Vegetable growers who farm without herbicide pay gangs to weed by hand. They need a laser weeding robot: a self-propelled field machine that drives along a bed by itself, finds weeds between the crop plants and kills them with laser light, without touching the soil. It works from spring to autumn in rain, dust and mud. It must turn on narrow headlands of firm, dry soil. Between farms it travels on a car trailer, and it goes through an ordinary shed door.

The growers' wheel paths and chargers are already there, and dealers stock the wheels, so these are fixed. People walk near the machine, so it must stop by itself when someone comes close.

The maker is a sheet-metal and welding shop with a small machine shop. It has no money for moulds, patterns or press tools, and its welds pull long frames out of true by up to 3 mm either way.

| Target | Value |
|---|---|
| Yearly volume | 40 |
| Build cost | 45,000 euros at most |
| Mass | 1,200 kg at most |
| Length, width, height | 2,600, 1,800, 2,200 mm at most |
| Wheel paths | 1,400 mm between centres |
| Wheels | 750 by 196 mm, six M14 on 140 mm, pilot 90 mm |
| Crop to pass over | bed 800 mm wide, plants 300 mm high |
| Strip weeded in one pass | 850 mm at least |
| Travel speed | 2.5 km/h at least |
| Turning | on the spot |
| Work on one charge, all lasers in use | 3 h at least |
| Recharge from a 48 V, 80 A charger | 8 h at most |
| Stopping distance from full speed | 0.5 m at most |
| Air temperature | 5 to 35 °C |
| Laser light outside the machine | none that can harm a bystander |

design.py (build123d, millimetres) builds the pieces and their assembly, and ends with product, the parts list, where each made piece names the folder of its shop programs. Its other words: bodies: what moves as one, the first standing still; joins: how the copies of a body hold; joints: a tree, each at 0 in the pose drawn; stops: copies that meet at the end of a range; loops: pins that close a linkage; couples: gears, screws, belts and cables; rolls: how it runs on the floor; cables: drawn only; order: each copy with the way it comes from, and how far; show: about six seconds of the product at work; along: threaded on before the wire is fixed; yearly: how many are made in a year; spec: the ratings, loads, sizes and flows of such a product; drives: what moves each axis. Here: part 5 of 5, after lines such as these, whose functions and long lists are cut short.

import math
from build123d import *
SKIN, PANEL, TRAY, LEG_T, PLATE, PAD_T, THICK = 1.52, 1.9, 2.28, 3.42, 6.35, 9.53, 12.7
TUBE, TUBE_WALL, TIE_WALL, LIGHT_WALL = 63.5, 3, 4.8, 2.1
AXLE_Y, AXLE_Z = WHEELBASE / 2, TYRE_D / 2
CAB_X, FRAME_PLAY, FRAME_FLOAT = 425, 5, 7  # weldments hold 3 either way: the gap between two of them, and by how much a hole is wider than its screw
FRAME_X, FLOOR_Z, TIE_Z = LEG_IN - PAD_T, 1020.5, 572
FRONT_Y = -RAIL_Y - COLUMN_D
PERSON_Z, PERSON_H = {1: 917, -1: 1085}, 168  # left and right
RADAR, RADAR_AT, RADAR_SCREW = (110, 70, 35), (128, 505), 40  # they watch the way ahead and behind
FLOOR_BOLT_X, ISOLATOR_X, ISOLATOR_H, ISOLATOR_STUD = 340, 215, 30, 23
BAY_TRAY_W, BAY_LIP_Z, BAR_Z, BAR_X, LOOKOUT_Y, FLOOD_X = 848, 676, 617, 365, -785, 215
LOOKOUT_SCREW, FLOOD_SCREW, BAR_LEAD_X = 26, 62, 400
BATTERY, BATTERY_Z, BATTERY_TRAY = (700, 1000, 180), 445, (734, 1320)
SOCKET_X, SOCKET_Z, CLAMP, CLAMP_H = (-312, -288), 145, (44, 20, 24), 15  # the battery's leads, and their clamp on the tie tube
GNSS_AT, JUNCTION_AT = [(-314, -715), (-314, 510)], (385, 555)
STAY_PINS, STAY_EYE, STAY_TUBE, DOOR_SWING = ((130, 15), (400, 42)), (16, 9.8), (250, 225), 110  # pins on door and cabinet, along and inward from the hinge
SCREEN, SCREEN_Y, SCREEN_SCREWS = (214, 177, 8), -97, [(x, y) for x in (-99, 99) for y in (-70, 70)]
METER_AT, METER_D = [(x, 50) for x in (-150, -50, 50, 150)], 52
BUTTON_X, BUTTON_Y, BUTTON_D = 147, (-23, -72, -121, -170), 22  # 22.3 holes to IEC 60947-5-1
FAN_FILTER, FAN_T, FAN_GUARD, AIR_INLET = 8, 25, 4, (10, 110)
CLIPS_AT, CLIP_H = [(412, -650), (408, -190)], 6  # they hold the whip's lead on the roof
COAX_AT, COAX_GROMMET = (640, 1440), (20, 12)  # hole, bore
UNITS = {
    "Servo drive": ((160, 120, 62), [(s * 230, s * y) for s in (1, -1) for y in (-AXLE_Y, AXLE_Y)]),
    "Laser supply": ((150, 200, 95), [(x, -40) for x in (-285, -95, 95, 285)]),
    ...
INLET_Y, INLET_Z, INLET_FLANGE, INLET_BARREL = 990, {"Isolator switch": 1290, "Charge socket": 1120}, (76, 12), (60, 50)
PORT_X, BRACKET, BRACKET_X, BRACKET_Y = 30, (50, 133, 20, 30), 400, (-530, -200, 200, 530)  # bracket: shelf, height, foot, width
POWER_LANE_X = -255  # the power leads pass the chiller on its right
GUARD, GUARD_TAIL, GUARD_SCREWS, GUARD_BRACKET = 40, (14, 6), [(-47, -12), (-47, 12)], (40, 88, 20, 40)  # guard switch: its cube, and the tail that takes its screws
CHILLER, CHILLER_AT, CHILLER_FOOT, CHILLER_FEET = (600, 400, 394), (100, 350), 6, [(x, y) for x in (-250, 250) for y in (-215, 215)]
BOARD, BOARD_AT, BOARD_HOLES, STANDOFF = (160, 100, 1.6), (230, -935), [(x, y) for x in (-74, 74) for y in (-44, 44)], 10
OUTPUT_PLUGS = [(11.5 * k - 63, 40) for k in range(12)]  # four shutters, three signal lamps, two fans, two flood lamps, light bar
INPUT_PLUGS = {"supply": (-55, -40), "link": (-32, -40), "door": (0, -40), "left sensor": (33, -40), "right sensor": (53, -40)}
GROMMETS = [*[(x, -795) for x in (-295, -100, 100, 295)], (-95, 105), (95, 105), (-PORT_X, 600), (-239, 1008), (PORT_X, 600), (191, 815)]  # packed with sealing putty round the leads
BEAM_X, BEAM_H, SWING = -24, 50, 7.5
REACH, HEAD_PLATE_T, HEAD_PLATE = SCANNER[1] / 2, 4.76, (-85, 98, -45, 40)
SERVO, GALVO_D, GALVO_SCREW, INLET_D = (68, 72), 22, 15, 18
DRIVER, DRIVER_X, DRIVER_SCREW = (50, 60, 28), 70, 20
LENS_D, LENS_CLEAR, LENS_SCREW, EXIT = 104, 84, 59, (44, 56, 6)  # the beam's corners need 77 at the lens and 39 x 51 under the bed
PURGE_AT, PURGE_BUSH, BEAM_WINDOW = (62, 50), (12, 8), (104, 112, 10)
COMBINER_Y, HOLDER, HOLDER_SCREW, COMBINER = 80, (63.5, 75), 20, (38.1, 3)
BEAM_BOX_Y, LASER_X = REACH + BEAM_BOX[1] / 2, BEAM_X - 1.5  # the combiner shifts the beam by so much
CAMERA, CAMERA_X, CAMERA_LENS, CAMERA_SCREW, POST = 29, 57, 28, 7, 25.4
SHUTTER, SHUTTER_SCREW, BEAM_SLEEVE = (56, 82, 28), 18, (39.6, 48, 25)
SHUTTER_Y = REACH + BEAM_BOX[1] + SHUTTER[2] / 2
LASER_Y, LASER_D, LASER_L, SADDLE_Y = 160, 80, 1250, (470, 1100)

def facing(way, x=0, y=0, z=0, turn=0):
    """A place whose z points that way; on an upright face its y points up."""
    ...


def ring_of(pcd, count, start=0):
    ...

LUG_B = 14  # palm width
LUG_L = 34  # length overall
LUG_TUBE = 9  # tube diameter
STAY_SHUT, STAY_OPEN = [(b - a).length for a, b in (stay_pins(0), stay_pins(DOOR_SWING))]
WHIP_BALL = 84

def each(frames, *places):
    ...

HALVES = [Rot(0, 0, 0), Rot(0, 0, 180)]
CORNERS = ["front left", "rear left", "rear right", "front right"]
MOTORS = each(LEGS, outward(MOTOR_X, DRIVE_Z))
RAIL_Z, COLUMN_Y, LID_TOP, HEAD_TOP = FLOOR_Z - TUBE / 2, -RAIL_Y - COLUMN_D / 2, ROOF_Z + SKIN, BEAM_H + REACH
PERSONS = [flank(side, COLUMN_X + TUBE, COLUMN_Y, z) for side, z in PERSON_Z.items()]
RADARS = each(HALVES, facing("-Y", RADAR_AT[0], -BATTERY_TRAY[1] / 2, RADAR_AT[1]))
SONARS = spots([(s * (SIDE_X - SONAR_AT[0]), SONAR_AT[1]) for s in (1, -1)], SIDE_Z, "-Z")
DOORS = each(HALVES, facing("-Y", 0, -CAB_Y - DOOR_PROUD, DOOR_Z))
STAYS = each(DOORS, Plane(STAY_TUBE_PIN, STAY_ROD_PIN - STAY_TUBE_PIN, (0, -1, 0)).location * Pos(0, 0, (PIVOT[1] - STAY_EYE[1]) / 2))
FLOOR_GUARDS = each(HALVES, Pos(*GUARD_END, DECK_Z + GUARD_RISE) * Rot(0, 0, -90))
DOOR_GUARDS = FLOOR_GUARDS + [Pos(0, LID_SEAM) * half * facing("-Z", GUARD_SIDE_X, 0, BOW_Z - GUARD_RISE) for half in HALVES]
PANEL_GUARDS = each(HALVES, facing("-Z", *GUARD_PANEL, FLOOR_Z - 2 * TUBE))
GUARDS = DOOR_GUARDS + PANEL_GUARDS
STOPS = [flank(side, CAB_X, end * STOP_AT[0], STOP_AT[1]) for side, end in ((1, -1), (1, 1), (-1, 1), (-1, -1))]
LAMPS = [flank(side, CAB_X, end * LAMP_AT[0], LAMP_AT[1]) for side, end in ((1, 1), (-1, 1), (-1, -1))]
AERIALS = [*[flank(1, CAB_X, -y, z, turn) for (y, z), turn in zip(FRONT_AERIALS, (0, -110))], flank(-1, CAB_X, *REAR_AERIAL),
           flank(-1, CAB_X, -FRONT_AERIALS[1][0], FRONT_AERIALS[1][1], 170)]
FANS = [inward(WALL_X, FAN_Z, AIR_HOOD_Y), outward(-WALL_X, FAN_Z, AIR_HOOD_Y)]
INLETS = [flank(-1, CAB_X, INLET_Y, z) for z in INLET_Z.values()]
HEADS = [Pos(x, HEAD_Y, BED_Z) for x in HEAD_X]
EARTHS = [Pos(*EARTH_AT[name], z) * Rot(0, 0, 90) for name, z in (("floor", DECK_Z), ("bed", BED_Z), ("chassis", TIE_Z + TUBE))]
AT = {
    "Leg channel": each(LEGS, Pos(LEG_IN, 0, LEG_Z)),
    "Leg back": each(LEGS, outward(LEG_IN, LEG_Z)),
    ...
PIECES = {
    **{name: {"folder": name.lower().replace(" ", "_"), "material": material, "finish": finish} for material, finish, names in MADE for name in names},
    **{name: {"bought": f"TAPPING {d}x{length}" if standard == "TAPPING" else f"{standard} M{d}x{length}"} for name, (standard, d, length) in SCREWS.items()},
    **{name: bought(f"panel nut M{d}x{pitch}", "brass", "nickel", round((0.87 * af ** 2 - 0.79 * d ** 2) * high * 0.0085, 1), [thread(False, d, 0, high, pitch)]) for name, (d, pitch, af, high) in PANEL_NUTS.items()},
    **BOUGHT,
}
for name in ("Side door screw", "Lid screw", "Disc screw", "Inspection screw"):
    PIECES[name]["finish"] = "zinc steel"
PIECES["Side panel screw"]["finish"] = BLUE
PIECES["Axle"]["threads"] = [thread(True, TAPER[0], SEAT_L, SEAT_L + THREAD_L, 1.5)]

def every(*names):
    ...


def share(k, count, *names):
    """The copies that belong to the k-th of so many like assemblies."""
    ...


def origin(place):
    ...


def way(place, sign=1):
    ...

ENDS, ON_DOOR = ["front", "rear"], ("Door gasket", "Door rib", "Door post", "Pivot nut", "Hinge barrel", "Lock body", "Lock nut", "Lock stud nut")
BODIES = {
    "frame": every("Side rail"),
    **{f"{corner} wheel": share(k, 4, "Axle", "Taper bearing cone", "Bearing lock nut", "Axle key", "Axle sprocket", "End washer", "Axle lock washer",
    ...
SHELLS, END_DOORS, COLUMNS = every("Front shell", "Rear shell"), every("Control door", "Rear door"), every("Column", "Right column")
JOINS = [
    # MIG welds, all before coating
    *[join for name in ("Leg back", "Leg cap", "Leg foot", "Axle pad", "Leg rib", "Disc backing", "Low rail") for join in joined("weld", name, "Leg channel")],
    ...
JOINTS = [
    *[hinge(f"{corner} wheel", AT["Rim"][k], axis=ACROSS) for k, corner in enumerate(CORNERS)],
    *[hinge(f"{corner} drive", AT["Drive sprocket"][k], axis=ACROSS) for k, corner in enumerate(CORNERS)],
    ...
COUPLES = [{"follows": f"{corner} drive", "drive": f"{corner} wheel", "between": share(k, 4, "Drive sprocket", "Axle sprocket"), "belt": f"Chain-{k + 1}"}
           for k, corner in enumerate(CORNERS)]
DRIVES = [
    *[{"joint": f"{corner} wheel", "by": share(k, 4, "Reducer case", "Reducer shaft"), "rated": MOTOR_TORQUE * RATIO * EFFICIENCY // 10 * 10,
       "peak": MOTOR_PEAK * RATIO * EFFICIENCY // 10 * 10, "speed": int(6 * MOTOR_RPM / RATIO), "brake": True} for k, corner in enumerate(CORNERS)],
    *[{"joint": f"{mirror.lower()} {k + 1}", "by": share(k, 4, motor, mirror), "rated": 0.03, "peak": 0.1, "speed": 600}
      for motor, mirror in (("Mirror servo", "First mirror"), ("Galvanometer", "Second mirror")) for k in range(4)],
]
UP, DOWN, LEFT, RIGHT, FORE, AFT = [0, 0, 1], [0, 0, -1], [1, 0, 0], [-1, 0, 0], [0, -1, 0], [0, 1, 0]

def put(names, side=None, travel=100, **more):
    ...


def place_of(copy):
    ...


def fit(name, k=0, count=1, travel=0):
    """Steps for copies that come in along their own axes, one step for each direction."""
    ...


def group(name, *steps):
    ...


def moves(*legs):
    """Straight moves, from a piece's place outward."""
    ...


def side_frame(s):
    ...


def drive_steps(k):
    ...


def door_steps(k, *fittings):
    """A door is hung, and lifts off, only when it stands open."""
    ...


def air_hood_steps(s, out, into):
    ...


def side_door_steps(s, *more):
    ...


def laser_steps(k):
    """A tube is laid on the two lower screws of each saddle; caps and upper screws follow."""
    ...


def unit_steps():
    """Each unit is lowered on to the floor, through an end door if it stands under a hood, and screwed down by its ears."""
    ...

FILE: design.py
def guard_steps(k):
    """A door's guard switch comes in through that door."""
    way_in = moves((way(GUARDS[k]), 55), ([round(v) for v in GUARDS[k].x_axis.direction], 150))
    return [put(share(k, len(GUARDS), name), path=way_in) for name in ("Guard switch", "Guard screw")]


ORDER = [
    group("chassis", put(["Side rail-1"]), put(every("Cross tube"), RIGHT), put(["Side rail-2"], RIGHT), put(every("Switch post"), DOWN), put(every("Bay rail"), DOWN),
          put(every("Front beam"), FORE), put(every("Rear beam"), AFT), put(share(0, 2, "Leg pad"), LEFT), put(every("Tie tube"), DOWN), put(share(1, 2, "Leg pad"), RIGHT),
          put(["Ledge-1"], LEFT), put(["Ledge-2"], RIGHT), put(COLUMNS, FORE, 300), put(every("Column plate"), UP),
          put(every("Head rail"), FORE), put(every("Tie sleeve"), DOWN, 80), *fit("Frame boss"), *fit("Buffer boss")),
    put(["@chassis"]), *fit("Earth lug", 2, 3), *fit("Earth screw", 2, 3), *fit("Lead clamp"), *fit("Lead clamp screw"),
    *fit("Guard switch", 2, 3), *fit("Guard screw", 2, 3),
    group("cabinet", put(every("Floor")), put(every("Board nut", "Unit nut", "Chiller nut"), DOWN, 20), put(every("Plinth"), DOWN), *fit("Cable bracket"), *fit("Switch bracket", 0, 2),
          *[step for s in range(2) for step in (group(f"wall {s + 1}", put(share(s, 2, "Side wall")), *fit("Clinch nut", s, 2)), put([f"@wall {s + 1}"], (LEFT, RIGHT)[s]))],
          put(SHELLS[:1], FORE, 600), put(SHELLS[1:], AFT, 600), put(every("Roof rail"), UP), put(every("Roof bow"), UP), *fit("Switch bracket", 1, 2, 100),
          *[step for s, sides in enumerate(((LEFT, RIGHT), (RIGHT, LEFT))) for step in air_hood_steps(s, *sides)],
          put(every("Stay lug"), UP, 150), put(every("Hood"), UP), put(share(0, 2, "Hinge pin"), FORE), put(share(1, 2, "Hinge pin"), AFT),
          *fit("Side gasket"), *fit("Grommet"), *fit("Antenna grommet")),
    put(["@cabinet"], UP, 400), put(every("Floor washer"), path=moves((UP, 400), (AFT, 60), (UP, 250))), *fit("Floor screw"), *fit("Earth lug", 0, 3), *fit("Earth screw", 0, 3),
    put(every(*INLET_Z), RIGHT), *fit("Inlet screw", travel=110), *fit("Cabinet handle"), *fit("Handle screw", travel=110),
    side_frame(0), put(["@side frame 1"], LEFT, 200), side_frame(1), put(["@side frame 2"], RIGHT, 200), *fit("Leg bolt", travel=30),
    put(every("Chiller"), path=moves((RIGHT, 26), (UP, 136), (FORE, 470), (UP, 500))), *fit("Chiller screw"), *fit("Outlet seal"), *unit_steps(),
    *[step for k in range(len(DOOR_GUARDS)) for step in guard_steps(k)],
    *[step for name in ("Standoff", "Interface board", "Board screw", "Fan filter", "Fan", "Fan guard", "Fan screw") for step in fit(name, travel=150)],
    *[step for k in range(4) for step in drive_steps(k)], put(every("Sump gasket"), DOWN, 30), put(every("Sump plate"), DOWN, 30), *fit("Sump screw"),
    *[put(share(k, 4, "Rim", "Tyre"), way(MOTORS[k]), 250) for k in range(4)], *fit("Wheel nut"),
    group("battery", put(every("Battery tray")), put(every("Tray cheek"), UP, 150), *fit("Safety radar"), *fit("Radar screw"), put(every("Battery"), UP, 200), *fit("Battery screw")),
    put(["@battery"], DOWN, 200), *fit("Hanger washer"), *fit("Hanger bolt"), *fit("Hanger nut", travel=25), *fit("Isolator"),
    group("lookout", put(every("Bay tray")), *fit("Lip nut", travel=20), put(every("Wide camera", "Flood lamp"), UP), *fit("Lookout screw"), *fit("Light bar"), *fit("Light bar screw")),
    put(["@lookout"], DOWN, 200), *fit("Bay tray screw"), *fit("Head rail screw"),
    group("optics", put(every("Optical bed")), put(every("Bed stiffener"), UP), *fit("Hose bush"), *fit("Earth lug", 1, 3), *fit("Earth screw", 1, 3),
          *[step for k in range(4) for step in laser_steps(k)], *fit("Saddle screw"), put(every("Shutter"), UP),
          *[step for k in range(4) for step in (group(f"combiner {k + 1}", put(share(k, 4, "Combiner holder")), *fit("Combiner", k, 4)), put([f"@combiner {k + 1}"], UP))],
          *fit("Mount screw"), *fit("Beam box", travel=100), *fit("Beam box lid"), *fit("Box lid screw"), *fit("Purge tee"),
          *fit("Camera post"), put(every("Aiming camera"), path=moves((LEFT, 6), (UP, 70))), *fit("Camera screw"), *fit("Scanner body", travel=100), *fit("Scanner screw"),
          put(every("Galvanometer", "Second mirror"), FORE, 60), *fit("Galvanometer screw"),
          *[step for k in range(4) for step in (group(f"head plate {k + 1}", put(share(k, 4, "Head plate")), *fit("Mirror driver", k, 4), *fit("Driver screw", k, 4)),
                                                put([f"@head plate {k + 1}"], UP))],
          put(every("Mirror servo", "First mirror"), UP), *fit("Servo screw"), *fit("Field lens"), *fit("Lens screw")),
    put(["@optics"], path=moves((UP, ISOLATOR_STUD + 17), (AFT, 2200))), *fit("Bed washer"), *fit("Isolator nut"),
    group("tail", put(every("Tail cover")), put(every("Tail floor"), DOWN)), put(["@tail"], AFT, 450), *fit("Tail cover screw"), *fit("Tail floor screw"),
    *[step for s, side in enumerate((LEFT, RIGHT)) for step in (
        group(f"side panel {s + 1}", put(share(s, 2, "Side panel")), *fit("Ground sensor", s, 2), *fit("Ground sensor nut", s, 2, 20)),
        put([f"@side panel {s + 1}"], path=moves((side, 100), (UP, 1250))), put(share(s, 2, "Person sensor", "Sensor window"), side))],
    *fit("Side panel screw"), *fit("Data plate"), *fit("Person sensor screw"),
    *fit("Stop button", travel=60), *[step for k in range(4) for step in fit("Stop button nut", k, 4, 110)],
    *[put(share(k, 3, "Lamp pole", "Lamp lens"), way(LAMPS[k])) for k in range(3)], *[step for k in range(3) for step in fit("Lamp screw", k, 3, 110)],
    *fit("Aerial"), *[put([nut], path=moves((way(place_of(nut)), 110), (DOWN, 120))) for nut in every("Aerial nut")],
    *door_steps(0, put(every("Touchscreen", "Screen glass"), FORE), *fit("Screen screw"), *fit("Meter", travel=60), *fit("Meter nut", travel=60),
                put(every("Selector", "Key switch", "Green button", "Red button"), FORE, 60), *fit("Button nut", travel=60)),
    *door_steps(1),
    *fit("Door spacer"), *side_door_steps(0), *side_door_steps(1, *fit("Wide filter mat")), *fit("Side door screw"),
    group("front lid", put(every("Front lid")), put(["Satellite antenna-1"], UP), put(["Antenna nut-1"], DOWN)),
    group("main lid", put(every("Main lid")), put(["Satellite antenna-2", "Antenna junction-1"], UP), put(["Antenna nut-2", "Antenna nut-3"], DOWN)),
    *fit("Roof seal"), *fit("Lid spacer"), put(["@front lid"], UP), put(["@main lid"], UP), *fit("Lid screw"), *fit("Whip antenna"), *fit("Lead clip"),
]



POWER, RETURN, SIGNAL, MOTOR_LEAD, HOSE, EARTH = "red rubber", "black rubber", "grey rubber", "orange rubber", "#8fc4e8 rubber", "#9cc43c rubber"
LANE_X, LANE_Z, BAY_LANE_Z, BED_SIDE_X = 385, 1165, 855, 435


def cable(d, finish, *corners, door_from=None):
    """Straight runs from corner to corner, bent at 3.5 diameters; the corners from door_from on swing with the control door."""
    points, through = [Vector(c) for c in corners], []
    for k, here in enumerate(points):
        before, after = here - points[max(k - 1, 0)], points[min(k + 1, len(points) - 1)] - here
        if before.length and after.length:
            room = [v.length * (0.95 if end else 0.49) for v, end in ((before, k == 1), (after, k == len(points) - 2))]
            back = min(3.5 * d * math.tan(math.radians(before.get_angle(after)) / 2) + 1, *room)
            stations = [(here - before.normalized() * back, before), (here + after.normalized() * back, after)]
        else:
            stations = [(here, before + after)]
        body = "front door" if door_from is not None and k >= door_from else "frame"
        through += [[body, [round(v, 2) for v in p], [round(v, 4) for v in heading.normalized()]] for p, heading in stations]
    return {"d": d, "finish": finish, "through": through}


def on(place, x=0, y=0, z=0):
    return (place * Pos(x, y, z)).position


def level(point, z):
    return Vector(*tuple(point)[:2], z)


def terminal(name, along=0, k=0):
    _, wide, high = UNITS[name][0]
    return on(AT[name][k], along, 14 - wide / 2, high + 10)


def relay(k):
    """The safety relay's k-th plug."""
    return terminal("Safety relay", 81 - 6 * k)


def plug(at):
    return on(AT["Interface board"][0], *at, BOARD[2])


def lead(d, finish, start, end, z, *by):
    """Up from one terminal, along at a height by way of some (x, y) corners, and down to another."""
    return cable(d, finish, start, *[level(p, z) for p in (start, *by, end)], end)


def to_wall(d, start, z, end, *by):
    """From a terminal to a fitting on the cabinet's wall, whose z points inward."""
    foot = on(end, z=35)
    return cable(d, SIGNAL, start, *[level(p, z) for p in (start, *by, foot)], foot, end.position)


def lane(side, y0, y1, inset=0):
    return [(side * (LANE_X - inset), y) for y in (y0, y1)]


def power_lane(offset):
    return [(POWER_LANE_X + offset, y) for y in (830, 100)]


def rear_lane(place, inset):
    """The way of a signal lead to a fitting behind the machine's middle."""
    return lane(-1, -800, min(place.position.Y - 60, 1030), inset) if place.position.Y > 0 else []


def grommet(k, slot, ring=11):
    return Vector(*GROMMETS[k]) + (Vector(ring, 0).rotate(Axis.Z, 60 * slot) if slot < 6 else Vector())


def to_bay(d, finish, start, z, hole, *below, by=()):
    return cable(d, finish, start, *[level(p, z) for p in (start, *by, hole)], level(hole, BAY_LANE_Z), *below)


def down_to(point, z=BAY_LANE_Z):
    return level(point, z), point


def supply_cables():
    over_tie, hole, chiller = TIE_Z + TUBE + CLAMP_H, Vector(*GROMMETS[7]), lambda x: Vector(x, CHILLER_AT[1] + CHILLER[1] / 2, 1135)
    pack = lambda x, out: on(AT["Battery"][0], x, BATTERY[1] / 2 + out, SOCKET_Z)
    from_pack = lambda x, out, up, z: [pack(x, out), pack(x, 70), (x, AXLE_Y - 70, over_tie), (x, AXLE_Y + 100, over_tie), level(up, over_tie), level(up, z)]
    common, charge, run = [on(INLETS[0], *at, -INLET_BARREL[1]) for at in ring_of(36, 3, 180)]
    plus, minus = [on(INLETS[1], 12, y, -INLET_BARREL[1]) for y in (-12, 12)]
    from_wall = lambda d, finish, stud, end: cable(d, finish, stud, (end.X, stud.Y, stud.Z), level(end, stud.Z), end)
    chain = [("Main fuse", 16, 0), ("Contactor", -18, 0), ("Contactor", 18, 0), ("Contactor", -18, 1), ("Contactor", 18, 1), ("Busbar", -52, 0)]
    feeds = [terminal("Busbar", 9 * k - 18) for k in range(8)]
    mirror_feeds = [on(head, DRIVER_X, -20, HEAD_TOP + DRIVER[2]) for head in HEADS]
    drives = [power_lane(-7), [], [], [*power_lane(7), (-120, -300), (-120, -600)]]
    return [
        cable(12, POWER, *from_pack(SOCKET_X[0], 24, hole - Vector(8, 0), common.Z), common),
        cable(12, RETURN, *from_pack(SOCKET_X[1], 24, hole + Vector(8, 0), 1200), *down_to(terminal("Busbar", -34), 1200)),
        from_wall(12, POWER, run, terminal("Main fuse", -14)),
        cable(5, SIGNAL, *from_pack(-330, 0, hole + Vector(0, -12), 1178), *[level(p, 1178) for p in (*lane(-1, 900, -800, 16), terminal("Computer", 98))], terminal("Computer", 98)),
        *[lead(12, POWER, terminal(*a), terminal(*b), LANE_Z) for a, b in zip(chain[::2], chain[1::2])],
        *[lead(11, POWER, feeds[k], terminal("Servo drive", 55, k), 1180, *by) for k, by in enumerate(drives)],
        *[lead(7, POWER, feeds[4 + k], terminal("Laser supply", 50, k), LANE_Z, *power_lane(9 * k - 14)) for k in range(4)],
        *[cable(6, finish, start, level(start, 1135), chiller(x) + Vector(0, 250), chiller(x))
          for finish, start, x in ((POWER, terminal("Main fuse", 40), 60), (RETURN, terminal("Busbar", -66), 75))],
        lead(7, POWER, terminal("Main fuse"), terminal("Converter", 80), 1195, *power_lane(-5)),
        lead(7, RETURN, terminal("Busbar", -73), terminal("Converter", 65), 1195, *power_lane(5)),
        *[lead(6, POWER, terminal("Converter", 30 - 25 * k), end, z) for k, (end, z) in enumerate([
            (plug(INPUT_PLUGS["supply"]), 1140), (relay(0), 1190), (terminal("Computer", 105), 1175), (terminal("Navigation unit", 45), 1130),
            (terminal("Purge blower", 60), 1240)])],
        to_bay(5, POWER, terminal("Converter", -88), 1150, grommet(1, 4), *down_to(mirror_feeds[1]), by=[(50, -560), (-60, -770)]),
        *[lead(5, POWER, a, b, 845) for a, b in zip(mirror_feeds, mirror_feeds[1:])],
        from_wall(9, POWER, charge, terminal("Main fuse", -29)),
        from_wall(9, POWER, plus, terminal("Main fuse", -42)),
        from_wall(9, RETURN, minus, terminal("Busbar", -88)),
        lead(11, POWER, terminal("Busbar", 56), terminal("Brake chopper", -60), 1215, *power_lane(18), (-140, 40)),
        lead(5, POWER, terminal("Converter", 45), terminal("Brake relay", 25), 1215),
    ]


def earth_cables():
    """Floor, optical bed and chassis each have 25 mm2 to the battery's negative: a chafed main lead returns through them, and the tubes run at 20 kV."""
    floor, bed, chassis = [(on(lug, 85, 0, LUG_TUBE / 2), on(lug, LUG_L - LUG_B / 2, 0, LUG_TUBE / 2)) for lug in EARTHS]
    studs, hole = [terminal("Busbar", 70 + 11 * k) for k in range(3)], Vector(*GROMMETS[9])
    return [
        cable(9, EARTH, studs[0], level(studs[0], 1125), level(floor[0], 1125), *floor),
        *[cable(9, EARTH, stud, level(stud, 1125), level(down, 1125), level(down, end.Z), (end.X, down.Y, end.Z), end)
          for stud, down, (_, end) in zip(studs[1:], (hole + Vector(8, 0), hole - Vector(8, 0)), (bed, chassis))],
    ]


def safety_cables():
    """What the safety relay reads and switches, but for the key switch and the reset button on the control door."""
    behind = lambda guard: guard * facing("-X", -GUARD, 0, 25)
    to_radar = lambda half, radar: [*[on(half, BED_SIDE_X, y, z) for y, z in ((-620, BAY_LANE_Z), (-620, RADAR_AT[1]))], on(radar, BED_SIDE_X - RADAR_AT[0], 0, 18),
                                    on(radar, RADAR[0] / 2, 0, 18)]
    to_person = lambda side, end: [(side * 340, -1010, 982), (end.X - side * 60, -1040, 968), (end.X, -1010, min(end.Z, 982)), end + Vector(0, -30), end]
    persons = [on(sensor, -38 * side, 50 * side, 15) for side, sensor in zip(PERSON_Z, PERSONS)]
    loop = [relay(19), *[terminal("Laser supply", along, k) for k in range(4) for along in (-66, -58)]]
    flow_switch = Vector(15, CHILLER_AT[1] - CHILLER[1] / 2, 1205)
    return [
        *[to_wall(5, relay(1 + k), 1190, end, *rear_lane(end, 20)) for k, end in enumerate(each(STOPS, facing("-Z", z=-48)))],
        *[to_wall(5, relay(5 + k), 1184, behind(guard), *rear_lane(guard, 28)) for k, guard in enumerate(FLOOR_GUARDS)],
        *[to_wall(5, relay(7 + k), 1184, behind(guard), *lane(side, -800, -500, 32)) for k, (guard, side) in enumerate(zip(DOOR_GUARDS[2:], (1, -1)))],
        *[to_bay(5, SIGNAL, relay(9 + k), 1180, hole, on(behind(guard), z=70), behind(guard).position)
          for k, (guard, hole) in enumerate(zip(PANEL_GUARDS, (grommet(2, 4), grommet(1, 5))))],
        to_bay(6, RETURN, relay(11), 1180, grommet(2, 5), *to_radar(HALVES[0], RADARS[0])),
        to_bay(6, RETURN, relay(12), 1172, Vector(*GROMMETS[7]) + Vector(0, 12), (-BED_SIDE_X, 850, BAY_LANE_Z), *to_radar(HALVES[1], RADARS[1]), by=lane(-1, -800, 1020, 10)),
        *[cable(6, RETURN, relay(13 + k), level(relay(13 + k), 1180), level(hole, 1180), level(hole, 982), *to_person(side, end))
          for k, (side, hole, end) in enumerate(zip(PERSON_Z, (grommet(3, 6), grommet(0, 6)), persons))],
        *[lead(5, "yellow rubber", relay(16 + k), terminal("Contactor", 0, k), 1200, *lane(-1, -800, 800, 8 * k)) for k in range(2)],
        lead(4, SIGNAL, relay(18), terminal("Computer", 112), 1185),
        *[lead(4, "yellow rubber", a, b, 1205, *by) for a, b, by in zip(loop[::2], loop[1::2], ([(-40, -250)], [], [], []))],
        cable(4, "yellow rubber", loop[-1], level(loop[-1], flow_switch.Z), flow_switch - Vector(0, 80), flow_switch),
    ]


def stop_cables():
    """The handset's stop and reset, and the way from the safety relay to each drive and brake."""
    rearward = lambda k, y, inset: lane(-1, y, 600 + 8 * k, inset + 6 * k) if MOTORS[k].position.Y > 0 else []
    brakes = [terminal("Brake relay", along) for along in (5, -15, -25, -5)]
    return [
        *[lead(5, "yellow rubber", relay(20 + k), terminal("Servo drive", -30, k), 1167, *rearward(k, -800, 2)) for k in range(4)],
        lead(5, "yellow rubber", relay(24), terminal("Brake relay", 15), 1215),
        *[lead(5, "yellow rubber", start, on(MOTORS[k], 0, -70, -325), 1160, *rearward(k, -570 - 10 * k, 16)) for k, start in enumerate(brakes)],
        lead(5, "yellow rubber", relay(25), terminal("Remote receiver", 40), 1215, (-100, -330)),
        lead(4, SIGNAL, relay(26), terminal("Brake chopper", -90), 1233, (-20, -640)),
        to_wall(3, terminal("Remote receiver", -40), 1220, AERIALS[-1] * facing("-Z", z=-12), *lane(-1, -300, -800, 30)),
    ]


def drive_cables():
    bus = [terminal("Computer", 90), *[terminal("Servo drive", along, k) for k in (0, 3, 2, 1) for along in (35, 22)]]
    return [
        *[cable(10, MOTOR_LEAD, start, level(start, 1135), level(end, 1180), end)
          for k in range(4) for start, end in [(terminal("Servo drive", -5, k), on(MOTORS[k], 0, -77, -280))]],
        *[cable(7, "green rubber", start, level(start, 1135), level(end, 1195), end)
          for k in range(4) for start, end in [(terminal("Servo drive", -55, k), on(MOTORS[k], 0, -58, -365))]],
        *[lead(6, SIGNAL, a, b, 1160, *by) for a, b, by in zip(bus[::2], bus[1::2], ([], [], lane(-1, -620, 600), []))],
    ]


def laser_cables():
    tubes, r = AT["Laser tube"], LASER_D / 2
    nipples = [on(tube, 0, r + 21, z) for k, tube in enumerate(tubes) for z in (LASER_L - 110, 110)[::1 if k % 2 == 0 else -1]]
    ports = [on(AT["Chiller"][0], x - CHILLER_AT[0], CHILLER[1] / 2 + 14, 90) for x in (-PORT_X, PORT_X)]
    return [
        *[to_bay(5, finish, terminal("Laser supply", along, k), LANE_Z, grommet(4 + k // 2, 2 * (k % 2) + i), *down_to(on(tubes[k], 0, r + 13, z)))
          for k in range(4) for i, (finish, along, z) in enumerate([(POWER, -20, LASER_L - 160), (RETURN, 0, 160)])],
        *[lead(5, SIGNAL, terminal("Computer", 75 - 8 * k), terminal("Laser supply", -50, k), 1172, *lane(-1, -800, -250 + 10 * k, 8 * k)) for k in range(4)],
        *[cable(10, HOSE, port, *[Vector(port.X, GROMMETS[6][1], z) for z in (port.Z, BAY_LANE_Z + 15)], *down_to(end, BAY_LANE_Z + 15))
          for port, end in zip(ports, (nipples[0], nipples[-1]))],
        *[lead(10, HOSE, a, b, 830) for a, b in zip(nipples[1:-1:2], nipples[2::2])],
    ]


def head_cables(k):
    head, tee, purge_z = HEADS[k], AT["Purge tee"][k], -PLATE - 15
    driver = lambda y, z=0: on(head, DRIVER_X, y, HEAD_TOP + DRIVER[2] + z)
    return [
        to_bay(6, RETURN, terminal("Computer", 35 - 9 * k), 1185, grommet(k, 0), *down_to(driver(20), 830)),
        to_bay(6, RETURN, terminal("Computer", -5 - 9 * k), 1195, grommet(k, 1), *down_to(on(head, CAMERA_X, COMBINER_Y, BEAM_H + CAMERA / 2), 790)),
        to_bay(4, RETURN, plug(OUTPUT_PLUGS[k]), 1175, grommet(k, 2), *down_to(on(head, LASER_X, SHUTTER_Y, SHUTTER[1]), 800)),
        to_bay(6, HOSE, terminal("Purge blower", 20 - 20 * k), 1226, grommet(k, 3), *down_to(on(tee, -48, 0, 14), 820), on(tee, -20, 0, 14), by=[(0, -600), (0, -775)]),
        cable(6, HOSE, on(tee, 20, 0, 14), level(on(head, *PURGE_AT), on(tee, z=14).Z), on(head, *PURGE_AT, purge_z),
              on(head, *tuple(Vector(*PURGE_AT).normalized() * LENS_D / 2)[:2], purge_z)),
        cable(4, RETURN, driver(0), driver(0, 22), on(head, BEAM_X + SERVO[0] / 2, 0, HEAD_TOP + DRIVER[2] + 22)),
        cable(4, RETURN, on(head, DRIVER_X, -DRIVER[1] / 2, HEAD_TOP + 14), on(head, DRIVER_X, -REACH - 51, HEAD_TOP + 14),
              on(head, DRIVER_X, -REACH - 51, BEAM_H), on(head, 17, -REACH - 51, BEAM_H)),
    ]


def lookout_cables():
    beside = lambda side, y, z: [(side * BED_SIDE_X, y, BAY_LANE_Z), (side * BED_SIDE_X, y, z)]
    return [
        *[to_bay(5, RETURN, plug(OUTPUT_PLUGS[9 + i]), 1185, grommet(3 * i, 4), *beside(side, -770, 590), (side * (FLOOD_X + 70), -770, 590))
          for i, side in enumerate((-1, 1))],
        to_bay(5, RETURN, plug(OUTPUT_PLUGS[11]), 1150, grommet(3, 5), *beside(1, -835, BAR_Z), (BAR_LEAD_X, -865, BAR_Z), (BAR_LEAD_X, FRONT_Y - 5, BAR_Z)),
        to_bay(6, RETURN, terminal("Computer", -45), 1175, grommet(0, 5), *beside(-1, -738, 600), (-130, -738, 600), (-80, LOOKOUT_Y, 600), (-33, LOOKOUT_Y, 600)),
        *[to_bay(4, RETURN, plug(INPUT_PLUGS[name]), 1150, grommet(5 - i, 5), *down_to(on(SONARS[i], z=-14)), by=[(110, -800), (70 - 140 * i, -560)])
          for i, name in enumerate(("left sensor", "right sensor"))],
    ]


def cabinet_cables():
    door, nav = DOORS[0], lambda along: terminal("Navigation unit", along)
    backs = lambda places, depth: each(places, facing("-Z", z=-depth))
    behind_door = lambda x, y, depth: [on(door, x, y, -depth - 22), on(door, x, y, -depth)]
    slack = lambda k: [(-300, -1000 + 8 * k, 1420), (-320, -1065 + 8 * k, 1420), (-320, -1065 + 8 * k, 1180), on(door, -285, -130, -64 - 8 * k)]
    *controls, reset, key = [(s * BUTTON_X, y) for s in (-1, 1) for y in BUTTON_Y[::-s]]
    link = lambda a, b, depth: cable(3, SIGNAL, *behind_door(*a, depth)[::-1], *behind_door(*b, depth), door_from=0)
    through_wall = lambda aside, top: [(x, COAX_AT[0] + aside, z) for x, z in ((CAB_X + 28, top), (CAB_X + 28, COAX_AT[1]), (LANE_X - 20, COAX_AT[1]))]
    whip, junction, roof = AT["Whip antenna"][0], AT["Antenna junction"][0], LID_TOP + CLIP_H
    return [
        lead(5, SIGNAL, terminal("Computer", -58), plug(INPUT_PLUGS["link"]), 1180),
        lead(5, SIGNAL, terminal("Computer", -66), nav(30), 1180, (-60, -800)),
        *[to_wall(4, plug(OUTPUT_PLUGS[4 + k]), 1216, end, *rear_lane(end, -15)) for k, end in enumerate(backs(LAMPS, 0))],
        *[to_wall(4, plug(OUTPUT_PLUGS[7 + k]), 1160, fan * Pos(0, 0, FAN_FILTER + 23)) for k, fan in enumerate(FANS)],
        *[to_wall(3, terminal("Computer", -74 - 6 * k), 1205, end, *rear_lane(end, 30)) for k, end in enumerate(backs(AERIALS[:-1], 12))],
        *[cable(5, RETURN, nav(-15 * k), level(nav(-15 * k), 1530), level(end.position, 1530), end.position)
          for k, end in enumerate(backs(AT["Satellite antenna"], 14))],
        cable(6, SIGNAL, terminal("Computer", -100), level(terminal("Computer", -100), 1330), *slack(0), *behind_door(-40, SCREEN_Y - 30, 38), door_from=5),
        cable(4, SIGNAL, terminal("Computer", -108), level(terminal("Computer", -108), 1330), *slack(1), *behind_door(*METER_AT[0], 40), door_from=5),
        cable(6, SIGNAL, plug(INPUT_PLUGS["door"]), level(plug(INPUT_PLUGS["door"]), 1330), *slack(2), *behind_door(*controls[0], 45), door_from=5),
        cable(5, "yellow rubber", relay(15), level(relay(15), 1330), *slack(3), *behind_door(*key, 45), door_from=5), link(key, reset, 45),
        *[link(a, b, 40) for a, b in zip(METER_AT, METER_AT[1:])], *[link(a, b, 45) for a, b in zip(controls, controls[1:])],
        {"d": 7, "finish": RETURN, "through": [["frame", [round(v, 1) for v in point], heading] for point, heading in [
            (on(whip, 12, -6, WHIP_BALL - 12), [0.6, -0.3, -0.7]), ((598, -700, 1462), [0, -1, -0.55]), ((582, -850, 1425), [-0.45, -0.9, 0.05]),
            ((505, -1000, 1520), [-0.55, -0.1, 1]), ((445, -900, roof + 15), [-0.3, 1, 0]), *[((*at, roof), AFT) for at in CLIPS_AT], ((405, 300, roof), AFT),
            (on(junction, 4, -31, 14), AFT)]]},
        cable(7, RETURN, on(junction, 30, 6, 16), (CAB_X + 30, JUNCTION_AT[1] + 20, LID_TOP + 14), *through_wall(-2, 1510),
              (LANE_X - 20, -200, COAX_AT[1]), level(nav(15), COAX_AT[1]), nav(15)),
        cable(4, RETURN, on(junction, 22, 22, 16), (CAB_X + 26, JUNCTION_AT[1] + 66, LID_TOP + 14), *through_wall(3.7, 1560),
              (LANE_X - 20, 780, COAX_AT[1]), *down_to(terminal("Busbar", 64), COAX_AT[1])),  # the surge arrester's earth
    ]


CABLES = [*supply_cables(), *earth_cables(), *safety_cables(), *stop_cables(), *drive_cables(), *laser_cables(), *[run for k in range(4) for run in head_cables(k)],
          *lookout_cables(), *cabinet_cables()]


def aim(*angles):
    """Both mirrors of each head, at these pairs of angles."""
    return {f"{name} mirror {k + 1}": angle for k, both in enumerate(angles) for name, angle in zip(("first", "second"), both)}


product = {
    "name": "Laser weeding robot",
    "yearly": 40,
    "pieces": PIECES,
    "bodies": BODIES,
    "joins": JOINS,
    "joints": JOINTS,
    "stops": [{"joint": f"{end} door", "at": DOOR_SWING, "between": share(k, 2, "Stay rod", "Stay tube")} for k, end in enumerate(ENDS)],

    "loops": [{"between": [f"{end} stay rod", f"{end} door"], "at": origin(STAYS[k] * Pos(STAY_SHUT, 0)), "axis": UP} for k, end in enumerate(ENDS)],
    "couples": COUPLES,
    "drives": DRIVES,
    "rolls": {"along": FORE, "wheels": [[f"{corner} wheel", f"Tyre-{k + 1}"] for k, corner in enumerate(CORNERS)]},
    # Battery, charging, earth and laser tube leads are single cores. Every other cable holds all the cores of its load and is drawn to one terminal
    # 48 V rail: battery (300 A; 256 A at every peak together) and isolator switch. At run it feeds the fuse holder, and the charging socket is dead;
    #     at charge it joins the battery to the socket alone (80 A, on its own 100 A fuse), with the doors shut and all else dead; at off, neither.
    #   Through the 250 A fuse, 224 A at most: two contactors in series and the fused distribution block (50 mm2), whose negative pole is not switched.
    #   Four servo drives (33 A rated, limited to 43 A, 6 mm2) feed the motors by the orange leads, and read their encoders by the green ones.
    #   The brake chopper, on the drives' side of the contactors, holds the block to 60 V when the battery is cut off: 50 A, 3 kW.
    #   Four laser supplies (13 A each) feed the tubes' electrodes by 40 kV wire.
    #   The chiller (15 A) has its own 25 A fuse ahead of the contactors, so its pump runs before they close; it cools the tubes in series by the hoses.
    # 24 V rail, 32 A (29 A at every peak together): the converter (17 A in), on its own 25 A fuse ahead of the contactors.
    #   Four mirror drivers (3 A peak each), and from each of these both mirror motors.
    #   Computer: CAN to drives and battery, and leads to safety relay, laser supplies, mirror drivers, five cameras, touchscreen, meters and three aerials.
    #   Interface board: shutters, signal lamps, fans, flood lamps and light bar out; six door buttons and the ground sensors in; RS-485 to the computer.
    #   Brake relay: the only feed of the four brake coils (0.75 A each). The safety relay closes it while it is armed and the drives signal that they hold.
    #   Safety relay, 42 of its 48 inputs. Two channels each: four stop buttons, two radars, two person sensors, six guard switches, key switch and the handset's stop (32).
    #     One each: both resets, both contactors' mirror contacts, the brake relay's feedback, the chopper's thermal switch and four holding signals (10).
    #     Seven of its eight output pairs: laser loop, contactors, brake relay, and each drive's safe torque off, in one lead with its quick stop.
    #     Stop, category 1: a stop button, sensor or guard, a tilt, a hot chopper or 200 ms without the handset opens the laser loop and starts the quick stop at once.
    #     0.4 s later, whatever computer and drives do, safe torque off, brake relay and both contactors drop: from full speed it stands within 0.4 m.
    #     Start: the green button under the key switch acknowledges stop buttons and guards; it ignores radars and person sensors, and arms nothing.
    #     The operator walks clear and arms it by the handset's reset, which acts only with every input clear and every mirror and feedback contact closed.
    #     After a radar or person sensor alone, the handset's reset is enough. Lids, tail cover and the legs' discs are fixed guards, held by screws.
    #     The laser loop closes only with the key switch on, and the chiller's flow switch lies in it: no flow stops the lasers alone.
    #   Remote receiver: fed by its lead from the safety relay, with the front right aerial. The operator carries the handset, which is left out.
    #   Navigation unit: both satellite antennas and the whip. Purge blower: a hose to each head's tee, for its beam box and its field lens.
    "cables": CABLES,
    "order": ORDER,
    "show": [
        {"move": {"roll": 1000}, "seconds": 2},
        {"move": {"roll": 1150, **aim((7, -6), (-5, 7), (6, 4), (-7, -5))}, "seconds": 0.8},
        {"light": True, "seconds": 0.4},
        {"move": {"roll": 1300, **aim((-7, 7), (7, -7), (-6, -7), (7, 6))}, "seconds": 0.8},
        {"light": True, "seconds": 0.4},
        {"move": {"roll": 2100, **aim(*[(0, 0)] * 4)}, "seconds": 1.6},
    ],
    "spec": {"grams": 900000, "volts": 48,
             "loads": [{"joint": DRIVES[0]["joint"], "newton_metres": DRIVES[0]["peak"]}]},
}
